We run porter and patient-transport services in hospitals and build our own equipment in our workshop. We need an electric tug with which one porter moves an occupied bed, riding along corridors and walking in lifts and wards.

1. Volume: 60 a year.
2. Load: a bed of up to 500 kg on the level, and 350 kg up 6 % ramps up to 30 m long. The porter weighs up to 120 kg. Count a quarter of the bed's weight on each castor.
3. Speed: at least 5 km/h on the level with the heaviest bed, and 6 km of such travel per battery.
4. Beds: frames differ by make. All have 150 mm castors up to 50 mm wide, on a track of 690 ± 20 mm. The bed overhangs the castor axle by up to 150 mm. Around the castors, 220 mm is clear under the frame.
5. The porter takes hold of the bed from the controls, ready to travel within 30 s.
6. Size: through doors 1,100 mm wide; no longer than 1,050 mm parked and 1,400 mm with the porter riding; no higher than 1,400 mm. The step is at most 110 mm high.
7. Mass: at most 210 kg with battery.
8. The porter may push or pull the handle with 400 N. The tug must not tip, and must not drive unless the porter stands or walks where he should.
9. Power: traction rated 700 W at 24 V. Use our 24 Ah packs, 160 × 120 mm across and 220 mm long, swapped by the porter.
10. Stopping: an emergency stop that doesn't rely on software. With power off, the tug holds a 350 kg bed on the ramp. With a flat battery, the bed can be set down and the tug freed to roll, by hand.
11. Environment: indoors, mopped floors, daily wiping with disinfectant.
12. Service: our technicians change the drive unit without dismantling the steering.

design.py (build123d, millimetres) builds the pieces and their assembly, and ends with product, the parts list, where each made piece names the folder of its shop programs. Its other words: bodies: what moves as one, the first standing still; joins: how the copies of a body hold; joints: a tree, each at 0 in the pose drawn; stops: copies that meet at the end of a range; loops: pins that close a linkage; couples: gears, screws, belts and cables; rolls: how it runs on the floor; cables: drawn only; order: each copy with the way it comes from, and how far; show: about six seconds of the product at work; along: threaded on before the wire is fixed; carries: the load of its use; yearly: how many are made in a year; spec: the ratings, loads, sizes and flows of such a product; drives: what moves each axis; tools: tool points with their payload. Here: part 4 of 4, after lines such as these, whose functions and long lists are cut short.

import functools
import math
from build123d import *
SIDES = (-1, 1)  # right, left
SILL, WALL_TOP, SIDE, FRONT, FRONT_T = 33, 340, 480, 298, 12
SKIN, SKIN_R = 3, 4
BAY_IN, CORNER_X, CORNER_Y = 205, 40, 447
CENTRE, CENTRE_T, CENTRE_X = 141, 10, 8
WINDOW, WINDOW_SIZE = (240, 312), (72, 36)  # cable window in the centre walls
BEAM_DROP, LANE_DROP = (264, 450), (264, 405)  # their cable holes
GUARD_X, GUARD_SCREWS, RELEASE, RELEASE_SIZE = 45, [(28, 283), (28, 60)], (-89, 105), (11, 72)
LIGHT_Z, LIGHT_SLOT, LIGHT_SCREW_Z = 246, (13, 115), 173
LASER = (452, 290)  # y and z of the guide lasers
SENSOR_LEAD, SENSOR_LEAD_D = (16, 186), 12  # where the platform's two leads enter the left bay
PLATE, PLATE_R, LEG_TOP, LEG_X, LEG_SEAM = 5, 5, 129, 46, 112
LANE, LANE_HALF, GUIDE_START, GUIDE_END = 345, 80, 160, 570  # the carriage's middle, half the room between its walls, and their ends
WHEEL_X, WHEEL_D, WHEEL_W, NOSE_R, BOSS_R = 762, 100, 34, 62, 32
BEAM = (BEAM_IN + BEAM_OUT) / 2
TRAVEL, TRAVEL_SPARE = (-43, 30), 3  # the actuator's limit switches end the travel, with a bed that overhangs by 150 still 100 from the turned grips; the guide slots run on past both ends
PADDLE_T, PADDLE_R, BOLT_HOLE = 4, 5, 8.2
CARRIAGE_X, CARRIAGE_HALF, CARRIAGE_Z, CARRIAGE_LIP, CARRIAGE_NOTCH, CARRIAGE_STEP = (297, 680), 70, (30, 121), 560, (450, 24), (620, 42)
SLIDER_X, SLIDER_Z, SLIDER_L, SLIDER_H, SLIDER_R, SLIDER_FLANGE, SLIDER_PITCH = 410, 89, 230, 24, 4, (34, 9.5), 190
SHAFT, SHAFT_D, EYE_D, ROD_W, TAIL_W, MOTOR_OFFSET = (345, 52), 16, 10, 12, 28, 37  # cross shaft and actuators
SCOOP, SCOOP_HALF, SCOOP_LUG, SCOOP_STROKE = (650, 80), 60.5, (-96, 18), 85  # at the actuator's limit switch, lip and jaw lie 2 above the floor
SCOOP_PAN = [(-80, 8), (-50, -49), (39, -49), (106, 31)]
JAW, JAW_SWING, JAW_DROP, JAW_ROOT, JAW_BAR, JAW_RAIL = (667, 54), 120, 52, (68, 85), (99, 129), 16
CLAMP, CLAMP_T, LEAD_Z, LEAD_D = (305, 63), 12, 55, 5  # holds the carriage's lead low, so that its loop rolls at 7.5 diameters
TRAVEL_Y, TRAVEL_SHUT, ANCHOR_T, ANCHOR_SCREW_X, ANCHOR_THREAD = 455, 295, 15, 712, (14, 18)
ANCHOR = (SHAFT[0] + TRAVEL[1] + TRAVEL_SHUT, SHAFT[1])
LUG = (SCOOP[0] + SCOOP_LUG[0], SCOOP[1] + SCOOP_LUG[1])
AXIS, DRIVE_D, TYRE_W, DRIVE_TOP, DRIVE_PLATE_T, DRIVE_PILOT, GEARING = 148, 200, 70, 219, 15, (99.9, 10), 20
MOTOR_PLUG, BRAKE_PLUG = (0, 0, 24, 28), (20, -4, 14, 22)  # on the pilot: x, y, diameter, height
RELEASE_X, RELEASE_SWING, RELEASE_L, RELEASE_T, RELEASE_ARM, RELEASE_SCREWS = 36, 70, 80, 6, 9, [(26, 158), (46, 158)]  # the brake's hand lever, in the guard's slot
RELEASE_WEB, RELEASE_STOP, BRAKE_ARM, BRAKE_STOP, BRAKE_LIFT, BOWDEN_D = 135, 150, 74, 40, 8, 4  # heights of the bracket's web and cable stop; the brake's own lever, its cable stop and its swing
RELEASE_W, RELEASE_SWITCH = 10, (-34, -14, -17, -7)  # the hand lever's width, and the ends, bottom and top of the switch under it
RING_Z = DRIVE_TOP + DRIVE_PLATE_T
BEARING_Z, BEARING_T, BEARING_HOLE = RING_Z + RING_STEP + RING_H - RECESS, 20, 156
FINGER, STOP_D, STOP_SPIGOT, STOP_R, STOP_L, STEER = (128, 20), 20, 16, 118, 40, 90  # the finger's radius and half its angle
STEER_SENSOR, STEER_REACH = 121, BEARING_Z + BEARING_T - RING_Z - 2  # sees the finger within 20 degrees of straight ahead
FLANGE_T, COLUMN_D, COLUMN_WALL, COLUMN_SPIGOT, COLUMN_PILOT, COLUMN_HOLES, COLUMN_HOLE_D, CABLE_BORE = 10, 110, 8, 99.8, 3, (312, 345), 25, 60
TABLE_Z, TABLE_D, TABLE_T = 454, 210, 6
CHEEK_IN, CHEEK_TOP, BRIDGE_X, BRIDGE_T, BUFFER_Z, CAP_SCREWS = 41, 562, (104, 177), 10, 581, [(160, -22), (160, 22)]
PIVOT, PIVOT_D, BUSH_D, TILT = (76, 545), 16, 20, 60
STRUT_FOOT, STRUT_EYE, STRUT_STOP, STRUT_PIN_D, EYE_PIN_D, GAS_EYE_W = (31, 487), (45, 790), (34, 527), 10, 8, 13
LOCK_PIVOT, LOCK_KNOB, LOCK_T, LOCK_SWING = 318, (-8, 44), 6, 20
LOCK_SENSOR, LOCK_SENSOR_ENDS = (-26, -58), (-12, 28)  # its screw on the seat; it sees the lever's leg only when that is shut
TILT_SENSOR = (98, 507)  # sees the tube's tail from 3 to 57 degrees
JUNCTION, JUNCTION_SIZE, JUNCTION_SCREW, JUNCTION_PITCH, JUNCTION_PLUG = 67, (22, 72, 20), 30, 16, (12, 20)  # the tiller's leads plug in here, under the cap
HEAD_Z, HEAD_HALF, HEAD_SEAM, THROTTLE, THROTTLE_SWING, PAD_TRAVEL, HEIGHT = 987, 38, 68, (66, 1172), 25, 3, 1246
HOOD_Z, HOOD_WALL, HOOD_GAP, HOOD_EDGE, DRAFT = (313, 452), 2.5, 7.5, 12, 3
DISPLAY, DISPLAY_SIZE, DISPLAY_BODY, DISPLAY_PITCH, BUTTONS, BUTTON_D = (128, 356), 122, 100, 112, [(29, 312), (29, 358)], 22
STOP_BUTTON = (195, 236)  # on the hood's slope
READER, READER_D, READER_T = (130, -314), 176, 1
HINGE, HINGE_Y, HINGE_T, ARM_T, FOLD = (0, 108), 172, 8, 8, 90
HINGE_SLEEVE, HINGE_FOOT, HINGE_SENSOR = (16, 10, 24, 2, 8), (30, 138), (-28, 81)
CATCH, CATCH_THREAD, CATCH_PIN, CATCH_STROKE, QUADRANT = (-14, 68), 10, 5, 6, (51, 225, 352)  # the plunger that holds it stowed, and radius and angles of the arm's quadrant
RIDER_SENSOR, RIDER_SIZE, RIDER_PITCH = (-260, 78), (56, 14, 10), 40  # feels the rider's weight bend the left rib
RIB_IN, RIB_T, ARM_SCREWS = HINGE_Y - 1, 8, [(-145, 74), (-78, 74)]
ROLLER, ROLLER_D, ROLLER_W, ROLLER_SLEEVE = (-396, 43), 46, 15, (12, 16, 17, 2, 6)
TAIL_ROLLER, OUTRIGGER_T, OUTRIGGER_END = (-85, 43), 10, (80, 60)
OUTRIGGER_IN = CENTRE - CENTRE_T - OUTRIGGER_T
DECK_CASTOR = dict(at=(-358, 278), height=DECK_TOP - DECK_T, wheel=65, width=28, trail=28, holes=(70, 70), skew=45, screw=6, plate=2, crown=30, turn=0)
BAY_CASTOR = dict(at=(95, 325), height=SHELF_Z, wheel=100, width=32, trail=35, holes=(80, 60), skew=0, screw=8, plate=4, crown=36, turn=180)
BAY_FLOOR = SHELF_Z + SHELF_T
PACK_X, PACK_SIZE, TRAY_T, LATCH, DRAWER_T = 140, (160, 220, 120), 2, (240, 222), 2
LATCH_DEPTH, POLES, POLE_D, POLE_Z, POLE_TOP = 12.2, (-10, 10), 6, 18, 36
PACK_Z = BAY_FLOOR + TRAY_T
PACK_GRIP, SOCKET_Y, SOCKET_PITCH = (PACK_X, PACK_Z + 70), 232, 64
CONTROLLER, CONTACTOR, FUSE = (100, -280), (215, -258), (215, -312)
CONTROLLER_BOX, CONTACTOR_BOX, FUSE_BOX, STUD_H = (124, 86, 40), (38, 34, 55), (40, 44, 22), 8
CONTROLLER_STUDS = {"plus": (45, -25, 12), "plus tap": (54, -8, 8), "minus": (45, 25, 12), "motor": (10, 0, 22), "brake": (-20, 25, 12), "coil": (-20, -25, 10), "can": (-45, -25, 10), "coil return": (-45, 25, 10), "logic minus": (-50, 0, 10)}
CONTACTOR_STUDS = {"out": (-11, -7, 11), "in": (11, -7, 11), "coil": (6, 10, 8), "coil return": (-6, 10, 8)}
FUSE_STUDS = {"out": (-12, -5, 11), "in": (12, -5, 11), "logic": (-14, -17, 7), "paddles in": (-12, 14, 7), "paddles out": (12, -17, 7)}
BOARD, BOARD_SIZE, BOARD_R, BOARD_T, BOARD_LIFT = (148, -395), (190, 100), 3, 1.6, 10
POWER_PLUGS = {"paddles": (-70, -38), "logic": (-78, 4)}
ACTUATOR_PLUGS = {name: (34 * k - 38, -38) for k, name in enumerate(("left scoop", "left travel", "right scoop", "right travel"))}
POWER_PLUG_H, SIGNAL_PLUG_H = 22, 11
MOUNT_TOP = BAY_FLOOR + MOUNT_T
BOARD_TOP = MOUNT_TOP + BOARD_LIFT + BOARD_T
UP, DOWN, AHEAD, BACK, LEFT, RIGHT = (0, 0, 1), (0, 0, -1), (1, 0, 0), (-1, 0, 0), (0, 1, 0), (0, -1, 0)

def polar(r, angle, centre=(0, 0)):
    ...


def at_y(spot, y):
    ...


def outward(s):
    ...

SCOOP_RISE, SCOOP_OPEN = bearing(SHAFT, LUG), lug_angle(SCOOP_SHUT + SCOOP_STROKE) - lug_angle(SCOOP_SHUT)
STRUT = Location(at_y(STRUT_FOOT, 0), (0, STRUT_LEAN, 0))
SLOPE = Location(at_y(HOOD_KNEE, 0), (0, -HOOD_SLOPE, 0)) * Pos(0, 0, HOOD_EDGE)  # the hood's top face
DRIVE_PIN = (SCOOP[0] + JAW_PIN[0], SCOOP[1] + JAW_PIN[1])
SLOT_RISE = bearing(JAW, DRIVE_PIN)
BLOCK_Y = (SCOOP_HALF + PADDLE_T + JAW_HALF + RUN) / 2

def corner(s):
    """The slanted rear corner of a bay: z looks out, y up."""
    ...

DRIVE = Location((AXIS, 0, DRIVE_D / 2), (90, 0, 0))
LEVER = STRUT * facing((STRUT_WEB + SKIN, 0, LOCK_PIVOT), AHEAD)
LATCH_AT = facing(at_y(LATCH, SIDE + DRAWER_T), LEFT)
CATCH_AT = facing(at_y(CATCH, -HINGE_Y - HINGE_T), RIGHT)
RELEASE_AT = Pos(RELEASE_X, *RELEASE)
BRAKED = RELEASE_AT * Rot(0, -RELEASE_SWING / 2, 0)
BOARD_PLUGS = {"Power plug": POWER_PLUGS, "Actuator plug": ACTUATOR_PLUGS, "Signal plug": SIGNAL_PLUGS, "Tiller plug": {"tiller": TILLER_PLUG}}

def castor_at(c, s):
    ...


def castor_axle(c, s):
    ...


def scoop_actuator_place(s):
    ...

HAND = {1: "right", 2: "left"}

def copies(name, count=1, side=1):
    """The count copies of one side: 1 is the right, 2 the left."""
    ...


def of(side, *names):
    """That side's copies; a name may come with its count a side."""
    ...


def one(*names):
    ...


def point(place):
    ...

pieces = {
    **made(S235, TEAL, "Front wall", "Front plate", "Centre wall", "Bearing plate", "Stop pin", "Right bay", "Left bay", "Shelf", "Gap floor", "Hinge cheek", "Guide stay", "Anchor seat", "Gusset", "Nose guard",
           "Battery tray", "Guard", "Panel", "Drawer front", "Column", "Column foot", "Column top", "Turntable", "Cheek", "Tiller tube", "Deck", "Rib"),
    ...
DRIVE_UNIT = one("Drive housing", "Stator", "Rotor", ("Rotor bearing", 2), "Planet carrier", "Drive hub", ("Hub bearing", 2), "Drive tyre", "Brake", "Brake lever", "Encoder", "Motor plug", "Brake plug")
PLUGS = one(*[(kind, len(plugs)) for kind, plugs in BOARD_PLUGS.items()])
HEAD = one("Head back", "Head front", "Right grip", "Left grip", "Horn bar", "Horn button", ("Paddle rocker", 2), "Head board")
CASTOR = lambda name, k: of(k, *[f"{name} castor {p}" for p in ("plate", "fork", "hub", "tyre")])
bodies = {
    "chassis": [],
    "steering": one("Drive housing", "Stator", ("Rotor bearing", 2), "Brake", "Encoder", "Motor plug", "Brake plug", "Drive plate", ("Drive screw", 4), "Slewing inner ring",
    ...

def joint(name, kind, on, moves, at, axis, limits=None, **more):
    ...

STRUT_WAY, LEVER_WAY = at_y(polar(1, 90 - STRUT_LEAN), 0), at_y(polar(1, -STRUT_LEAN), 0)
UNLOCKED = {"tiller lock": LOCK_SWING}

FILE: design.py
joints = [
    joint("steering", "hinge", "chassis", "steering", (AXIS, 0, RING_Z + 15), UP, (-STEER, STEER), holds_by="hand"),
    joint("traction", "hinge", "steering", "drive wheel", point(DRIVE), LEFT),
    joint("motor", "hinge", "steering", "motor rotor", point(DRIVE), LEFT),
    joint("brake release", "hinge", "chassis", "release lever", point(RELEASE_AT), LEFT, (0, RELEASE_SWING), holds_by=["Release lever-1", "Release bracket-1"]),
    joint("brake lever", "hinge", "steering", "brake lever", (AXIS, RELEASE[0], DRIVE_D / 2), LEFT, (0, BRAKE_LIFT)),
    joint("tiller tilt", "hinge", "steering", "tiller", at_y(PIVOT, 0), RIGHT, (0, TILT), holds_by="hand", after=UNLOCKED),  # let go, the gas spring stands it up
    joint("strut swing", "hinge", "steering", "strut", at_y(STRUT_FOOT, 0), RIGHT),
    joint("gas spring", "slide", "strut", "strut slider", at_y(STRUT_EYE, 0), STRUT_WAY),
    joint("tiller lock", "hinge", "strut", "lock lever", point(LEVER), LEVER_WAY, (0, LOCK_SWING), holds_by=["Wave washer-1", "Lock lever-1"]),
    joint("throttle", "hinge", "tiller", "throttle", at_y(THROTTLE, 0), LEFT, (-THROTTLE_SWING, THROTTLE_SWING), holds_by="hand"),  # the head's own spring centres it
    joint("anti-crush pad", "slide", "tiller", "pad", (80, 0, 1228), DOWN, (0, PAD_TRAVEL), holds_by="hand"),  # the head's own spring returns it
    # Down, it rests on its castors and follows a ramp 8 degrees lower; stowed, the plunger locks it, and the two magnets keep it from rattling
    joint("platform fold", "hinge", "chassis", "platform", at_y(HINGE, 0), LEFT, (0, FOLD), holds_by="hand"),
    joint("platform catch", "slide", "chassis", "catch", point(CATCH_AT), LEFT, (0, CATCH_STROKE), holds_by="hand", after={"platform fold": FOLD}),  # its own spring shoots it
    joint("battery latch", "hinge", "battery", "latch", point(LATCH_AT), LEFT, (0, 90), holds_by=["Latch knob-1", "Latch body-1"]),
    joint("battery swap", "slide", "chassis", "battery", (PACK_X, SIDE, PACK_Z), LEFT, (0, PACK_SIZE[1] + 40), comes_out=True, after={"battery latch": 90}),
]
loops = [{"between": ["strut slider", "tiller"], "at": at_y(STRUT_EYE, 0), "axis": LEFT}]
stops = [
    {"joint": "steering", "at": -STEER, "between": ["Drive plate-1", "Stop pin-1"]},
    {"joint": "steering", "at": STEER, "between": ["Drive plate-1", "Stop pin-2"]},
    {"joint": "tiller tilt", "at": 0, "between": ["Tiller tube-1", "Buffer-1"]},
    {"joint": "tiller tilt", "at": TILT, "between": ["Tiller tube-1", "Tilt stop-1"]},
    {"joint": "tiller lock", "at": 0, "between": ["Lock lever-1", "Tiller lug-1"]},
    {"joint": "tiller lock", "at": LOCK_SWING, "between": ["Lock lever-1", "Tiller lug-1"]},
    {"joint": "platform fold", "at": FOLD, "between": ["Deck-1", "Stow magnet-1"]},
    *[{"joint": "platform catch", "at": end, "between": ["Catch pin-1", "Catch body-1"]} for end in (0, CATCH_STROKE)],
]
drives = [{"joint": "traction", "by": ["Stator-1", "Rotor-1"], "rated": 38, "peak": 120, "speed": 954, "brake": True}]
couples = [{"follows": "motor", "drive": "traction", "ratio": GEARING, "between": ["Rotor-1", "Planet carrier-1"], "unit": True},
           {"follows": "brake lever", "drive": "brake release", "ratio": BRAKE_LIFT / RELEASE_SWING, "cable": True}]
wheels = [["traction", "Drive tyre-1"]]

joins = [[a, b, "weld"] for a, b in [
    ("Column-1", "Column foot-1"), ("Column-1", "Column top-1"), ("Front plate-1", "Front wall-1"), ("Battery tray-1", "Shelf-2"), ("Battery tray-2", "Battery tray-1"),
    ("Lock seat-1", "Strut-1"), ("Tiller lug-1", "Tiller tube-1"), ("Buffer plate-1", "Bridge-1")]]  # all welds are MAG
joins += [["Lock stud-1", "Strut-1", "press"], ["Tube liner-1", "Tiller tube-1", "press"], ["Sensor bush-1", "Left bay-1", "snap"], ["Eye pin-1", "Guide plate-2", "glue"]]
joins += [["Badge reader-1", "Hood-1", "glue"], ["Reader disc-1", "Hood-1", "glue"], ["Rear grip strip-1", "Deck-1", "glue"], ["Front grip strip-1", "Deck-1", "glue"]]  # all four are self-adhesive
joins += [[plug_copy, "Logic board-1", "solder"] for plug_copy in PLUGS]

for k, s in enumerate(SIDES, 1):
    side, bay, leg_copy, lane = HAND[k], f"{HAND[k].title()} bay-1", f"{HAND[k].title()} leg-1", s * LANE
    joins += [[a, b, "weld"] for a, b in [
        (f"Centre wall-{k}", "Front wall-1"), (f"Centre wall-{k}", "Bearing plate-1"), (f"Stop pin-{k}", "Bearing plate-1"), (bay, "Front wall-1"), (bay, f"Centre wall-{k}"), (f"Shelf-{k}", bay),
        (f"Shelf-{k}", "Front wall-1"), (f"Gap floor-{k}", bay), (f"Gap floor-{k}", f"Centre wall-{k}"), (leg_copy, "Front wall-1"), (leg_copy, bay), (f"Middle wall-{k}", leg_copy), (f"Gusset-{k}", leg_copy),
        (f"Gusset-{k}", "Front wall-1"), (f"Nose guard-{k}", leg_copy), (f"Nose guard-{k}", f"Middle wall-{k}"), (f"Cheek-{k}", "Turntable-1"), (f"Cheek-{k}", "Bridge-1"), (f"Cheek-{k}", "Tilt stop-1"), (f"Rib-{k}", "Deck-1"),
        (f"Middle wall-{k}", f"Shelf-{k}"), (f"Guide stay-{k}", leg_copy), (f"Guide stay-{k}", f"Shelf-{k}"), (f"Anchor seat-{k}", leg_copy), (f"Hinge cheek-{k}", f"Gap floor-{k}"),
        (f"Outrigger-{k}", f"Centre wall-{k}"), *[(c, f"Scoop pan-{k}") for c in of(k, ("Scoop cheek", 2), ("Scoop lug", 2))], *[(c, f"Jaw-{k}") for c in copies("Jaw arm", 2, k)]]]
    joins += [[f"Light bar-{k}", bay, "glue"]]  # its seal holds it until the screw is in
    joins += [[f"Tiller bush-{k}", "Tiller tube-1", "glue"], [f"Column bush-{k}", "Column-1", "snap"], [f"Window bush-{k}", f"Centre wall-{k}", "snap"], [f"Dowel-{k}", "Column top-1", "press"]]
    joins += [[c, f"Shelf-{k}", "snap"] for c in copies("Shelf bush", 2, k)] + [[c, f"Leg wheel-{k}", "press"] for c in copies("Bearing outer ring", 2, k)]
    joins += [[c, bay, "crimp"] for c in copies("Bay nut", 8, k)] + [[f"Guard nut-{k}", "Guard-1", "crimp"], [f"Head nut-{k}", "Tiller tube-1", "crimp"]]
    bodies |= {
        f"{side} carriage": of(k, "Carriage", ("Slider", 2), ("Slider sleeve", 4), ("Slider screw", 4), ("Slider nut", 4), "Cross shaft", ("Shaft clip", 2), "Eye clip", ("Shaft spacer", 2),
                               ("Scoop sleeve", 2), ("Scoop screw", 2), ("Scoop nut", 2), ("Jaw pivot", 2), ("Jaw pivot screw", 2), "Cable clamp", "Clamp screw"),
        f"{side} travel actuator": of(k, "Travel actuator"),
        f"{side} travel rod": of(k, "Travel rod", "Travel eye bush"),
        f"{side} scoop": of(k, "Scoop pan", ("Scoop cheek", 2), ("Scoop lug", 2), "Lug pin", "Lug clip", ("Jaw pin", 2), ("Jaw pin screw", 2)),
        f"{side} scoop actuator": of(k, "Scoop actuator"),
        f"{side} scoop rod": of(k, "Scoop rod", "Scoop eye bush"),
        f"{side} jaw": of(k, "Jaw", ("Jaw arm", 2)),
        f"{side} leg wheel": of(k, "Leg wheel", ("Bearing outer ring", 2)),
        f"{side} roller": of(k, "Roller"),
        f"{side} tail roller": of(k, "Tail roller"),
    }
    joints += [
        joint(f"{side} paddle travel", "slide", "chassis", f"{side} carriage", (SLIDER_X, lane, SLIDER_Z), AHEAD, TRAVEL),
        joint(f"{side} travel actuator swing", "hinge", "chassis", f"{side} travel actuator", at_y(ANCHOR, s * TRAVEL_Y), LEFT),
        joint(f"{side} travel actuator stroke", "slide", f"{side} travel actuator", f"{side} travel rod", at_y(SHAFT, s * TRAVEL_Y), BACK),
        joint(f"{side} scoop", "hinge", f"{side} carriage", f"{side} scoop", at_y(SCOOP, lane), LEFT),
        joint(f"{side} actuator swing", "hinge", f"{side} carriage", f"{side} scoop actuator", at_y(SHAFT, lane), RIGHT),
        joint(f"{side} scoop stroke", "slide", f"{side} scoop actuator", f"{side} scoop rod", at_y(LUG, lane), at_y(polar(1, SCOOP_RISE), 0), (0, SCOOP_STROKE)),
        joint(f"{side} jaw", "hinge", f"{side} carriage", f"{side} jaw", at_y(JAW, lane), LEFT),
        joint(f"{side} leg wheel", "hinge", "chassis", f"{side} leg wheel", (WHEEL_X, s * BEAM, WHEEL_D / 2), LEFT),
        joint(f"{side} roller", "hinge", "platform", f"{side} roller", at_y(ROLLER, s * (RIB_IN - 8)), LEFT),
        joint(f"{side} tail roller", "hinge", "chassis", f"{side} tail roller", at_y(TAIL_ROLLER, s * (OUTRIGGER_IN - 8)), LEFT),
    ]
    wheels += [[f"{side} leg wheel", f"Leg wheel-{k}"]]
    for name, castor, carrier in (("Bay", BAY_CASTOR, "chassis"), ("Deck", DECK_CASTOR, "platform")):
        fork, wheel = f"{side} {name.lower()} castor swivel", f"{side} {name.lower()} castor wheel"
        bodies |= {fork: of(k, f"{name} castor fork"), wheel: of(k, f"{name} castor hub", f"{name} castor tyre")}
        joints += [joint(fork, "hinge", carrier, fork, point(castor_at(castor, s)), UP), joint(wheel, "hinge", fork, wheel, point(castor_axle(castor, s)), LEFT)]
        wheels += [[wheel, f"{name} castor tyre-{k}"]]
    loops += [{"between": [f"{side} scoop rod", f"{side} scoop"], "at": at_y(LUG, lane), "axis": LEFT},
              {"between": [f"{side} travel rod", f"{side} carriage"], "at": at_y(SHAFT, s * TRAVEL_Y), "axis": LEFT}]
    for w, copy in zip(SIDES, copies("Jaw block", 2, k)):
        block, at = f"{side} {'outer' if w == s else 'inner'} jaw block", at_y(DRIVE_PIN, lane + w * BLOCK_Y)
        bodies[block] = [copy]
        joints += [joint(block, "slide", f"{side} jaw", block, at, at_y(polar(1, SLOT_RISE), 0))]
        loops += [{"between": [block, f"{side} scoop"], "at": at, "axis": LEFT}]
    # Each actuator stops at its own ends, where its limit switches open.
    stops += [{"joint": f"{side} paddle travel", "at": end, "between": of(k, "Travel rod", "Travel actuator")} for end in TRAVEL]
    stops += [{"joint": f"{side} scoop stroke", "at": end, "between": of(k, "Scoop rod", "Scoop actuator")} for end in (0, SCOOP_STROKE)]
    drives += [
        # A castor of 125 kg on sliders with a friction of 0.25 asks 1550 N on a slope of 6%; the screw locks itself.
        {"joint": f"{side} paddle travel", "by": of(k, "Travel actuator", "Travel rod"), "rated": 2000, "peak": 2600, "speed": 10},
        # It turns the scoop by 61 degrees and the jaw by 120; a castor of 125 kg on the jaw asks 1400 N at most. The screw locks itself.
        {"joint": f"{side} scoop stroke", "by": of(k, "Scoop actuator", "Scoop rod"), "rated": 2000, "peak": 2600, "speed": 10},
    ]


# Cables

BEND = 3.6  # radius of a bend, in diameters
LANE_X = [WINDOW[0] + 10 * k for k in (1, 2, 3)]  # where cables cross in front of the column
CROSSING = {"platform": (LANE_X[0], 305), "rider": (LANE_X[0], 312), "left laser": (LANE_X[0], 319),
            "battery plus": (LANE_X[1], 324), "battery minus": (LANE_X[1], 314), "left light": (LANE_X[1], 305),
            "left travel": (LANE_X[2], 322), "left scoop": (LANE_X[2], 314), "steering": (AXIS + STEER_SENSOR, 303)}
OVER_WALLS, LOOP_X, LOOP_Z, LEAD_Y = WALL_TOP + 12, 230, 132, LANE + CARRIAGE_HALF - PADDLE_T - CLAMP_T / 2
BOWDEN_Z, JUNCTION_Z, GAP_Y = 182, TABLE_Z + TABLE_T + JUNCTION_SIZE[2] / 2, BAY_IN - 13


def cable(d, *runs, finish="black rubber"):
    """Each run is a body and the corners of the cable's way on it; between two runs the cable hangs free."""
    through = []
    for body, *corners in runs:
        points = [Vector(p) for p in corners]
        ways = [(b - a).normalized() for a, b in zip(points, points[1:])]
        marks = [(points[0], ways[0])]
        for p, u, v in zip(points[1:], ways, ways[1:]):
            reach = BEND * d * math.tan(math.radians(u.get_angle(v)) / 2)
            marks += [(p - u * reach, u), (p + v * reach, v)]
        through += [[body, [round(c, 2) for c in p], [round(c, 4) for c in way]] for p, way in marks + [(points[-1], ways[-1])]]
    return {"d": d, "finish": finish, "through": through}


def terminal(at, box, studs):
    return {name: (at[0] + x, at[1] + y, MOUNT_TOP + box[2] + STUD_H) for name, (x, y, _) in studs.items()}


def onto(end, z):
    """Down from height z onto a terminal."""
    x, y, _ = end
    return [(x, y, z), end]


def off(end, z):
    return onto(end, z)[::-1]


def crossing(name, start=230, end=-200):
    x, z = CROSSING[name]
    return [(x, start, z), (x, end, z)]


def home(name, start=230, end=-230):
    """From the left bay through both windows to the cable's plug on the board."""
    return crossing(name, start, end) + onto(PLUG[name], CROSSING[name][1])


def under_hood(spot, depth, z):
    """From the back of a part in the hood down to height z."""
    tail = SLOPE * Pos(*spot, -depth)
    return [tail.position, tail.position - Plane(SLOPE).z_dir * ((tail.position.Z - z) / Plane(SLOPE).z_dir.Z)]


def round_column(d, z, y, reach, radius, window_z):
    """Out of the column's back and round its left in a wide bow, which leaves slack for full lock each way."""
    back, front = AXIS - COLUMN_D / 2 - BEND * d, AXIS + radius
    sinking = [(front, -20, z), (front, -100, window_z)] if z != window_z else []
    return [(back, y, z), (back, 75, z), (AXIS - 42, reach, z)], [(AXIS + 40, reach, z), (front, 75, z), *sinking, (front, -215, window_z)]


def into_left_bay(name, x):
    """Up the gap beside the left hinge, through the bush and on to the board."""
    return [(x, GAP_Y, SENSOR_LEAD[1]), *off((x, 222, SENSOR_LEAD[1]), CROSSING[name][1]), *home(name, 222)]


def from_release(s):
    """A lead of the brake release's switch: up the corner behind the bearing plate, and along the right wall to its window."""
    start, end, bottom, _ = RELEASE_SWITCH
    pin = BRAKED * Pos((start + end) / 2 + 5 * s, 0, bottom)
    bend, rear, wall, front, z = (pin * Pos(0, 0, -12)).position, SKIN + 6 + 2 * s, CENTRE_T - CENTRE + 9, WINDOW[0] - 27, WINDOW[1] - 10 - 2 * s
    return [pin.position, bend, (bend.X, wall, bend.Z), (rear, wall, RELEASE[1]), (rear, wall, z), (front, wall, z), (front, -170, z)]


def junction(k):
    """The back of the junction box's plug on the right (-1), in the middle or on the left."""
    return AXIS + JUNCTION - JUNCTION_SIZE[0] / 2 - JUNCTION_PLUG[1], k * JUNCTION_PITCH, JUNCTION_Z


def on_strut(*points):
    return [(STRUT * Pos(*p)).position for p in points]


DRIVER, RELAY, FUSES = terminal(CONTROLLER, CONTROLLER_BOX, CONTROLLER_STUDS), terminal(CONTACTOR, CONTACTOR_BOX, CONTACTOR_STUDS), terminal(FUSE, FUSE_BOX, FUSE_STUDS)
PLUG = {name: (BOARD[0] + x, BOARD[1] + y, BOARD_TOP + (POWER_PLUG_H if plugs in (POWER_PLUGS, ACTUATOR_PLUGS) else SIGNAL_PLUG_H)) for plugs in BOARD_PLUGS.values() for name, (x, y) in plugs.items()}
MOTOR_END, BRAKE_END = [(AXIS + x, y, DRIVE_TOP + DRIVE_PILOT[1] + height) for x, y, _, height in (MOTOR_PLUG, BRAKE_PLUG)]
LOW_HOLE, HIGH_HOLE = COLUMN_HOLES
MOTOR_LOOP, BRAKE_LOOP = round_column(13, LOW_HOLE, 0, 108, 90, LOW_HOLE), round_column(6, HIGH_HOLE - 5, -4, 108, 90, 324)
TILLER_LOOP = round_column(7, HIGH_HOLE + 3, 3, 108, 76, 318)
RED = "#c0182e rubber"

# Supply rails
#   24 V traction: battery (24 Ah, 29.4 V when full, own 80 A fuse, charged off the machine) - socket - 60 A fuse - contactor - controller, on single cores of 10 mm2.
#   24 V paddles: from behind the contactor - 10 A fuse - the logic board's four bridges (two run at a time, 2 x 3.2 A at most), on single cores of 1.5 mm2.
#   24 V logic: from before the contactor - 3 A fuse - main switch - logic board, on 1.5 mm2; it feeds sensors, lamps and CAN units, and shares its minus with the paddles. Switched off, nothing draws current.
#   24 V enable: from the logic rail through two break contacts in series, the emergency stop's second and the red pad's on the tiller head.
#     It is the controller's key supply, from which the brake and the contactor's coil are fed, and it wakes the bridges: with either pressed, all drives are dead and the brake falls in, without software.
#   5 V, 0.5 A: step-down module for 9 to 72 V on the logic board, for its processor, the CAN driver and the potentiometers.
# Drivers and inputs
#   Traction motor (37 A, 110 A peak): controller, 3 x 6 mm2. Brake, encoder and winding sensor: controller, 8 x 0.25 mm2. Both plug in on top of the drive.
#   Contactor coil: the controller's coil output, in series with the emergency stop's first contact; its return runs through the brake release's switch, so nothing drives with the brake released.
#   Travel and scoop actuators (2.5 A): a bridge each on the logic board, 2 x 0.75 and 3 x 0.14 mm2. They run only while a rocker is held, and stop at their limit switches.
#     The processor reads each one's potentiometer and current: it keeps left and right in step, but draws the carriages from under castors that are set down one at a time, allows only creeping until both castors are gripped and drawn in,
#     and switches a bridge off at 3.2 A, or a scoop's as soon as its current shows that it grips.
#   Tiller head (throttle, horn, rockers), display with its button, badge reader and controller: CAN and 24 V from the logic board.
#   Head, tilt sensor and lock sensor plug into the junction box under the cap; one lead of 8 x 0.34 mm2 goes from there down the column.
#   Tilt, lock, platform, rider and steering sensors: an input each on the logic board. A broken lead reads as off, and off never allows a drive:
#     riding needs platform, rider and lock on and tilt off; walking needs tilt on and lock off. Without the steering sensor the speed is 2 km/h at most. It speeds up at 0.5 m/s2.
#   Light bars and lasers: the logic board's two lamp outputs.
# The hood's leads are plugged into the board through the right panel's opening, and pulled there before the hood comes off.
cables = [
    cable(7, ("chassis", *off((PACK_X + POLES[0], SOCKET_Y, BAY_FLOOR + POLE_TOP), CROSSING["battery plus"][1]), *crossing("battery plus", end=-200), *onto(FUSES["in"], CROSSING["battery plus"][1] + 12)), finish=RED),
    cable(7, ("chassis", *off((PACK_X + POLES[1], SOCKET_Y, BAY_FLOOR + POLE_TOP), CROSSING["battery minus"][1]), *crossing("battery minus", end=-235), *onto(DRIVER["minus"], CROSSING["battery minus"][1] - 52))),
    cable(7, ("chassis", *off(FUSES["out"], 258), *onto(RELAY["in"], 258)), finish=RED),
    cable(7, ("chassis", *off(RELAY["out"], 258), *onto(DRIVER["plus"], 258)), finish=RED),
    cable(3, ("chassis", *off(FUSES["logic"], 222), (147, -385, 222), *onto(Vector(PLUG["logic"]) - (2.5, 0, 0), 222)), finish=RED),
    cable(3, ("chassis", *off(DRIVER["plus tap"], 230), *onto(FUSES["paddles in"], 230)), finish=RED),
    cable(3, ("chassis", *off(FUSES["paddles out"], 212), (244, -365, 212), (227, -400, 212), (110, -410, 216), *onto(PLUG["paddles"], 216)), finish=RED),
    cable(3, ("chassis", *off(DRIVER["logic minus"], 230), (35, -340, 230), *onto(Vector(PLUG["logic"]) + (2.5, 0, 0), 230))),
    cable(4, ("chassis", *off(DRIVER["can"], 236), *onto(PLUG["controller"], 236))),
    cable(3, ("chassis", *off(DRIVER["coil"], 242), *onto(Vector(PLUG["coil"]) - (2.5, 0, 0), 242))),
    cable(3, ("chassis", *off(Vector(PLUG["coil"]) + (2.5, 0, 0), 272), *onto(RELAY["coil"], 272))),
    cable(3, ("chassis", *from_release(-1), *onto(RELAY["coil return"], 256))),
    cable(3, ("chassis", *from_release(1), (210, -222, 246), (70, -222, 246), *onto(DRIVER["coil return"], 246))),
    cable(5, ("chassis", *under_hood(STOP_BUTTON, 34, OVER_WALLS), (LANE_X[1], 180, OVER_WALLS), (LANE_X[1], -250, OVER_WALLS), *onto(PLUG["stop"], WALL_TOP))),
    cable(4, ("chassis", *under_hood(BUTTONS[0], 22, WALL_TOP), (LANE_X[0], 280, OVER_WALLS - 6), (LANE_X[0], -230, OVER_WALLS - 6), *onto(PLUG["main switch"], WALL_TOP - 8))),
    cable(13, ("steering", *off(MOTOR_END, LOW_HOLE), *MOTOR_LOOP[0]), ("chassis", *MOTOR_LOOP[1], *onto(DRIVER["motor"], LOW_HOLE - 38)), finish="#d9661f rubber"),
    cable(6, ("steering", *off(BRAKE_END, HIGH_HOLE - 5), *BRAKE_LOOP[0]), ("chassis", *BRAKE_LOOP[1], *onto(DRIVER["brake"], 324))),
    cable(7, ("steering", junction(0), (AXIS + 8, 0, JUNCTION_Z), (AXIS + 8, 3, HIGH_HOLE + 3), *TILLER_LOOP[0]), ("chassis", *TILLER_LOOP[1], *onto(PLUG["tiller"], 312))),
    cable(6, ("tiller", (84, 0, 1077), (84, 0, 1062), (64, 14, 1010), (64, 14, PIVOT[1] - 30)), ("steering", (110, JUNCTION_PITCH, JUNCTION_Z), junction(1))),
    cable(3, ("strut", (LEVER * Pos(LOCK_SENSOR[0], LOCK_SENSOR[1] + LOCK_SENSOR_ENDS[0], LOCK_T + 3)).position, *on_strut((-13, -26, 185), (14, -26, 150), (14, -26, 8))),
          ("steering", (75, -22, JUNCTION_Z), (130, -JUNCTION_PITCH, JUNCTION_Z), junction(-1))),
    cable(3, ("steering", at_y(TILT_SENSOR, CHEEK_IN + PLATE + 8), at_y(TILT_SENSOR, 68), (130, 62, 515), (AXIS + JUNCTION, 58, 515),
              *onto((AXIS + JUNCTION, JUNCTION_PITCH, TABLE_Z + TABLE_T + JUNCTION_SIZE[2] + JUNCTION_PLUG[1]), 515))),
    cable(3, ("chassis", *off((AXIS + STEER_SENSOR, 0, BEARING_Z + BEARING_T + 8), CROSSING["steering"][1]), *home("steering")[1:])),
    cable(3, ("chassis", at_y(HINGE_SENSOR, HINGE_Y + HINGE_T + 6), at_y(HINGE_SENSOR, BAY_IN - 6), (SENSOR_LEAD[0] + 2, GAP_Y, 100), *into_left_bay("platform", SENSOR_LEAD[0] + 2))),
    cable(3, ("platform", (RIDER_SENSOR[0] + RIDER_SIZE[0] / 2, RIB_IN + RIB_T + 5, RIDER_SENSOR[1]), (-200, RIB_IN + RIB_T + 5, RIDER_SENSOR[1]), (-170, GAP_Y - 3, RIDER_SENSOR[1]), *off((-38, GAP_Y - 3, RIDER_SENSOR[1]), HINGE[1])),
          ("chassis", (SENSOR_LEAD[0] - 2, GAP_Y, 170), *into_left_bay("rider", SENSOR_LEAD[0] - 2))),
    cable(4, ("chassis", *under_hood(DISPLAY, 22, OVER_WALLS + 5), (LANE_X[2] + 6, 300, OVER_WALLS + 5), (LANE_X[2] + 6, -280, OVER_WALLS + 5), *onto(PLUG["display"], WALL_TOP))),
    cable(3, ("chassis", *under_hood(BUTTONS[1], 22, WALL_TOP), *under_hood((DISPLAY[0] - 30, BUTTONS[1][1] + 10), 22, WALL_TOP)[::-1])),
    cable(4, ("chassis", *under_hood(READER, HOOD_WALL + 14, WALL_TOP + 20), *onto(PLUG["reader"], WALL_TOP))),
    # The brake's Bowden cable; its bow leaves slack for full lock each way.
    cable(BOWDEN_D, ("brake lever", *off((AXIS - BRAKE_ARM, RELEASE[0], DRIVE_D / 2 + 6), DRIVE_D / 2 + 10)),
          ("steering", *off((AXIS - BRAKE_ARM, RELEASE[0], DRIVE_D / 2 + BRAKE_STOP - 12), BOWDEN_Z), (44, 10, BOWDEN_Z)),
          ("chassis", (10, 10, BOWDEN_Z), (10, RELEASE[0], BOWDEN_Z), *onto((RELEASE_X + RELEASE_ARM, RELEASE[0], RELEASE_WEB), BOWDEN_Z)),
          ("release lever", *onto((RELEASE_X + RELEASE_ARM, RELEASE[0], RELEASE[1] + 8), RELEASE[1] + 10))),
]
for s, side in zip(SIDES, HAND.values()):
    def way_home(name, z, start=None):
        return home(f"{side} {name}", start or 380) if s > 0 else onto(PLUG[f"{side} {name}"], z)

    lamp = Location(corner(s)) * Pos(0, LIGHT_Z + 44, -SKIN - 12)
    motor, motor_z = scoop_actuator_place(s) * Pos(-s * 13.5, MOTOR_OFFSET + 8, 16), ANCHOR[1] + MOTOR_OFFSET
    cables += [
        cable(3, ("chassis", lamp.position, (lamp * Pos(0, 0, -25)).position, *way_home("light", LIGHT_Z + 44, 300))),
        cable(3, ("chassis", (FRONT - FRONT_T - 30, s * LASER[0], LASER[1]), (FRONT - FRONT_T - 48, s * LASER[0], LASER[1]), *way_home("laser", LASER[1], 280))),
        cable(LEAD_D, ("chassis", (ANCHOR[0] - 106, s * TRAVEL_Y, motor_z), (BEAM_DROP[0] + 60, s * TRAVEL_Y, motor_z), *off((BEAM_DROP[0], s * BEAM_DROP[1], motor_z), 275 if s > 0 else 232), *way_home("travel", 232, 400))),
        # From the carriage's clamp in a loop that rolls under the shelf, outside the bay castor's circle, and up through the shelf's bush
        cable(LEAD_D, (f"{side} scoop actuator", motor.position, (motor * Pos(0, 0, -20)).position), (f"{side} carriage", (CLAMP[0] + 6, s * LEAD_Y, LEAD_Z), (CLAMP[0] - 5, s * LEAD_Y, LEAD_Z)),
              ("chassis", (LOOP_X, s * LEAD_Y, LOOP_Z), *off((LANE_DROP[0], s * LANE_DROP[1], LOOP_Z), 245), *way_home("scoop", 245, 340))),
    ]


# Order of assembly

def put(names, way=None, travel=40, **more):
    return {"put": names, **({"from": list(way), "travel": travel} if way else {}), **more}


def group(name, *steps):
    return {"group": name, "steps": list(steps)}

def pair(names, travel=40, inward=False):
    """Two steps for copies that come from the right and from the left of their own middle."""
    half = len(names) // 2
    return [put(names[:half], LEFT if inward else RIGHT, travel), put(names[half:], RIGHT if inward else LEFT, travel)]


def chassis_side(k):
    s, side, hand = SIDES[k - 1], HAND[k], HAND[k].title()
    return [put(of(k, "Shelf"), BACK, 60), put([f"{hand} bay-1"], BACK, 320),
            group(f"{side} gap floor", put(of(k, "Gap floor")), put(of(k, "Hinge cheek"), UP)), put([f"@{side} gap floor"], DOWN, 100),
            group(f"{side} leg", put([f"{hand} leg-1"]), put(of(k, "Anchor seat"), DOWN, 100), put(of(k, "Guide stay"), outward(-s)), put(of(k, "Nose guard"), AHEAD, 100), put(of(k, "Middle wall"), DOWN, 130)),
            put([f"@{side} leg"], DOWN, 130), put(of(k, "Gusset"), DOWN)]


def running_gear(k):
    bearings, out = of(k, ("Bearing inner ring", 2), ("Bearing outer ring", 2)), outward(SIDES[k - 1])
    return [group(f"{HAND[k]} wheel", put(of(k, "Leg wheel")), put(bearings[::2], RIGHT, 20), put(bearings[1::2], LEFT, 20)),
            put([f"@{HAND[k]} wheel"], DOWN, 110), put(copies("Wheel spacer", 2, k), DOWN, 60),
            put(of(k, "Wheel axle"), [-v for v in out], 60), put(of(k, "Axle washer"), out, 10), put(of(k, "Axle screw"), out, 20)]


def paddle(k):
    s, side = SIDES[k - 1], HAND[k]
    out = outward(s)

    def from_the_scoop(name):
        return [put([c], path=[[0, -w * 40, 0], [0, 0, 70], [130, 0, 20]]) for c, w in zip(copies(name, 2, k), SIDES)]

    return [
        group(f"{side} jaw", put(of(k, "Jaw")), *pair(copies("Jaw arm", 2, k))),
        group(f"{side} scoop", put(of(k, "Scoop pan")), *pair(copies("Scoop cheek", 2, k)), put(copies("Scoop lug", 2, k), BACK),
              put(of(k, "Scoop actuator", "Scoop rod", "Scoop eye bush"), BACK), put(of(k, "Lug pin"), RIGHT), put(of(k, "Lug clip"), UP, 20)),
        group(f"{side} travel actuator", put(of(k, "Travel actuator", "Travel rod", "Travel eye bush")), put(of(k, "Anchor"), AHEAD), put(of(k, "Anchor pin"), out), put(of(k, "Anchor clip"), DOWN, 20)),
        group(f"{side} paddle", put(of(k, "Carriage")), put(of(k, "Cable clamp"), outward(-s), 20), put(of(k, "Clamp screw"), outward(-s), 25), put([f"@{side} scoop"], DOWN, 120), *pair(copies("Scoop sleeve", 2, k), 15, True),
              put(copies("Shaft spacer", 2, k), DOWN), put(of(k, "Cross shaft"), out, 200), put(copies("Shaft clip", 2, k), DOWN, 25),
              put([f"@{side} jaw"], AHEAD, 160), *pair(copies("Jaw pivot", 2, k), 15), *pair(copies("Jaw block", 2, k), 15), *pair(copies("Jaw pin", 2, k), 20),
              *from_the_scoop("Jaw pivot screw"), *from_the_scoop("Jaw pin screw"), *from_the_scoop("Scoop screw"), *pair(copies("Scoop nut", 2, k), 15),
              put([f"@{side} travel actuator"], out, 30), put(of(k, "Eye clip"), DOWN, 20)),
        *[put([slider], path=[[0, -w * 20, 0], [0, 0, -110]]) for slider, w in zip(copies("Slider", 2, k), SIDES)], put([f"@{side} paddle"], DOWN, 200),
        *pair(copies("Slider sleeve", 4, k), 70), *pair(copies("Slider screw", 4, k), 90), *pair(copies("Slider nut", 4, k), 15, True), put(of(k, "Anchor screw"), UP, 30)]


OVER_WHEELS = copies("Deck castor screw", 8)[1::4]  # the castor is swivelled aside for these
order = [
    group("chassis", put(one("Front wall")), put(one("Front plate"), AHEAD), group("bearing plate", put(one("Bearing plate")), put(copies("Stop pin", 2), DOWN)), put(["@bearing plate"], BACK), *pair(copies("Centre wall", 2)),
          put(copies("Outrigger", 2), DOWN), *chassis_side(1), *chassis_side(2), put(["Battery tray-1"], UP, 200), put(["Battery tray-2"], UP, 130)),
    put(["@chassis"]), put(copies("Bay nut", 16), BACK, 15), put(copies("Shelf bush", 4), UP, 20), *pair(copies("Window bush", 2), 20, True), put(one("Sensor bush"), RIGHT, 10),
    group("steering", put(one("Drive plate")), put(one("Slewing inner ring", "Slewing outer ring"), UP),
          group("column", put(one("Column")), put(one("Column foot"), DOWN, 50), put(one("Column top"), UP)), put(["@column"], UP, 50), put(copies("Inner ring screw", 6), UP, 240),
          put(copies("Column bush", 2), BACK, 15), put(copies("Dowel", 2), UP, 20)),
    put(["@steering"], DOWN, 430), put(copies("Outer ring screw", 8), UP, 60), put(one("Steering sensor"), UP, 60),
    *paddle(1), *paddle(2), *running_gear(1), *running_gear(2), put(copies("Nose pad", 2), AHEAD, 20), put(copies("Pad screw", 4), AHEAD, 15),
    group("platform", put(one("Deck")), put(copies("Rib", 2), DOWN), put(one("Rear grip strip", "Front grip strip"), UP),
          *pair(copies("Roller", 2), 20, True), *pair(copies("Roller sleeve", 2), 25, True), *pair(copies("Roller screw", 2), 35, True),
          *[put(CASTOR("Deck", k), DOWN) for k in HAND], put([c for c in copies("Deck castor screw", 8) if c not in OVER_WHEELS], DOWN, 100), put(OVER_WHEELS, path=[[0, 0, -12], [-40, 0, 0], [0, 0, -90]]),
          *pair(one("Catch arm", "Arm"), 20, True), *pair(copies("Arm screw", 4), 25), put(one("Rider sensor"), LEFT, 15), put(copies("Rider sensor screw", 2), LEFT, 20)),
    put(["@platform"], BACK, 130), *pair(copies("Hinge sleeve", 2), 15, True), *pair(copies("Hinge screw", 2), 30, True), put(one("Platform sensor"), LEFT, 15),
    put(one("Catch body", "Catch pin"), RIGHT, 15),
    group("guard", put(one("Guard")), put(copies("Guard nut", 2), BACK, 15)), put(["@guard"], path=[[-50, 0, 0], [0, 0, 100], [-60, 0, 0]]), *pair(copies("Guard screw", 2), 15),
    *[put([c], path=[[0, s * 13, 0], [-60, 0, 0], [0, 0, -50]]) for c, s in zip(copies("Lower guard screw", 2), SIDES)],
    put(one("Release bracket", "Release lever", "Release switch"), path=[[41, 0, 29], [0, 15, 0], [0, 0, -200]]), put(copies("Release screw", 2), path=[[0, 20, 0], [70, 0, 0], [0, 0, -160]]),
    *pair(copies("Tail roller", 2), 20, True), *pair(copies("Tail sleeve", 2), 25, True), *pair(copies("Tail screw", 2), 35, True),
    put(DRIVE_UNIT, DOWN, 260), put(copies("Drive screw", 4), DOWN, 240),
    *[put(CASTOR("Bay", k), DOWN, 130) for k in HAND], put(copies("Bay castor screw", 8), DOWN, 160),
    put(copies("Light bar", 1, 1), -corner(-1).z_dir, 10), put(copies("Light bar", 1, 2), -corner(1).z_dir, 10),
    *[put(of(k, name), corner(s).z_dir, 20) for k, s in enumerate(SIDES, 1) for name in ("Light washer", "Light screw")],
    group("logic board", put(one("Logic board")), put(PLUGS, UP, 10)),
    group("electrical plate", put(one("Mounting plate")), put(one("Controller", "Contactor", "Fuse holder", ("Board spacer", 4)), UP), put(copies("Foot screw", 6), UP, 20), put(["@logic board"], UP), put(copies("Board screw", 4), UP, 15)),
    put(["@electrical plate"], path=[[0, 0, 5], [10, 0, 0], [0, 0, 190]]), put(copies("Mounting screw", 4), UP, 20), put(copies("Laser", 2), BACK, 20),
    put(one("Battery socket", ("Socket contact", 2)), UP, 190), put(copies("Socket screw", 2), UP, 20),
    group("battery", put(one("Drawer front")), put(one("Latch body", "Latch knob"), LEFT), put(one("Latch nut"), RIGHT), put(one("Battery"), RIGHT), put(copies("Drawer screw", 4), LEFT, 15)),
    put(["@battery"], LEFT, 260), put(one("Latch cam"), path=[[0, -20, 0], [0, -60, 0], [0, 0, 140]]), put(one("Latch screw"), RIGHT, 15),
    *pair(copies("Rubbing strip", 2)), *pair(copies("Strip screw", 8), 25),
    group("hood", put(one("Hood")), put(one("Display", "Display glass"), Plane(SLOPE).z_dir), put(one("Main switch", "Button", "Emergency stop", "Reader disc"), Plane(SLOPE).z_dir),
          put(one(("Display screw", 4), ("Button nut", 3), "Badge reader"), -Plane(SLOPE).z_dir, 35)),
    put(["@hood"], UP, 150), put(copies("Hood screw", 4) + copies("Stow magnet", 2), BACK, 20), put(copies("Hood screw", 2, 3), AHEAD, 20),
    put(copies("Panel", 2), path=[[-2.5, 0, 0], [0, 0, -6], [-30, 0, 0]]), put(copies("Panel screw", 12), BACK, 15),
    group("bridge", put(one("Bridge")), put(one("Buffer plate"), BACK)),
    group("turntable", put(one("Turntable")), put(copies("Cheek", 2), UP), put(one("Tilt stop"), LEFT, 100), put(["@bridge"], UP)),
    put(["@turntable"], UP), put(copies("Turntable screw", 4), UP, 25), put(copies("Buffer", 2), BACK, 15), put(one("Tilt sensor"), LEFT, 20),
    put(one("Junction box"), AHEAD, 60), put(copies("Junction screw", 2), UP, 30),
    group("strut", put(one("Strut")), put(one("Lock seat"), LEVER_WAY, 60), put(one("Lock stud"), [-v for v in LEVER_WAY], 20), put(one("Lock lever"), LEVER_WAY, 20), put(one("Wave washer"), LEVER_WAY, 20), put(one("Lock nut"), LEVER_WAY, 20),
          put(one("Lock knob"), [-v for v in LEVER_WAY], 15), put(one("Lock sensor"), LEVER_WAY, 20), put(one("Lock sensor screw"), LEVER_WAY, 20)),
    group("eye pin", put(["Guide plate-2"]), put(one("Eye pin"), RIGHT, 10)),
    group("tiller", put(one("Tiller tube")), put(one("Tiller lug"), BACK, 50), *pair(copies("Tiller bush", 2), 15), put(copies("Head nut", 2), AHEAD, 20), put(one("Tube liner"), DOWN, 20), *pair(copies("Tube screw", 2), 10),
          put(one("Gas spring cylinder", "Gas spring rod"), [-v for v in LEVER_WAY]), put(["@eye pin"], LEFT, 80), put(["Guide plate-1"], RIGHT, 15),
          put(["@strut"], [-v for v in LEVER_WAY], 80), *pair(copies("Guide bush", 4), 10), *pair(copies("Guide screw", 4), 15)),
    put(["@tiller"], BACK, 100), put(one("Pivot pin"), RIGHT, 100), put(one("Pivot clip"), UP, 20),
    put(copies("Strut spacer", 2), BACK, 30), put(one("Strut pin"), LEFT, 100), *pair(copies("Strut pin washer", 2), 10), *pair(copies("Strut pin screw", 2), 20),
    *pair(copies("Strut bush", 2), 8, True), *pair(copies("Strut bush screw", 2), 14, True),
    put(HEAD + one("Throttle", "Anti-crush pad"), UP, 80), put(copies("Head screw", 2), AHEAD, 25),
    put(one("Cap"), UP, 130), put(copies("Cap screw", 2), UP, 15),
]


def paddles(travel, stroke):
    return {f"{side} {name}": v for side in HAND.values() for name, v in (("paddle travel", travel), ("scoop stroke", stroke))}


product = {
    "name": "Ride-on electric bed mover",
    "yearly": 60,
    "pieces": pieces,
    "bodies": bodies,
    "joins": joins,
    "joints": joints,
    "stops": stops,
    "loops": loops,
    "couples": couples,
    "drives": drives,
    "tools": [{"on": f"Scoop pan-{k}", "at": [SCOOP[0], s * LANE, SCOOP[1] + SCOOP_PAN[1][1]], "payload_kg": 125} for k, s in enumerate(SIDES, 1)],
    "rolls": {"along": AHEAD, "wheels": wheels, "driven_by": "traction"},
    "cables": cables,
    "order": order,
    "carries": [{"on": ["Deck-1"], "newtons": 1200}, {"on": ["Scoop pan-1", "Scoop pan-2"], "newtons": 2500}],
    "show": [
        {"move": {**paddles(TRAVEL[1], SCOOP_STROKE), **UNLOCKED}, "seconds": 1},
        {"move": {"traction": 170, "throttle": THROTTLE_SWING}, "seconds": 1},
        {"move": {**paddles(TRAVEL[1], 0), "throttle": 0}, "seconds": 1},
        {"move": {**paddles(TRAVEL[0], 0), "platform fold": FOLD}, "seconds": 1.2},
        {"move": {"platform catch": CATCH_STROKE, "tiller tilt": 45, "steering": 60}, "seconds": 1},
        {"move": {"steering": 0, "traction": -120, "throttle": -THROTTLE_SWING}, "seconds": 1.2},
    ],
    "spec": {"grams": 187800, "size": [None, 984, HEIGHT], "volts": 24, "watts": 700,
             # The wheel's peak torque pulls with 1200 N, and a rider with 400 on the locked tiller; the castor that the jaw lifts weighs 1250 N.
             "loads": [{"on": f"Scoop pan-{k}", "newtons": 600, "way": AHEAD} for k in HAND]
             + [{"on": f"Jaw-{k}", "newtons": 1250, "way": at_y(polar(1, JAW_SWING - 90), 0)} for k in HAND] + [{"on": "Head front-1", "newtons": 400, "way": BACK}]},
}
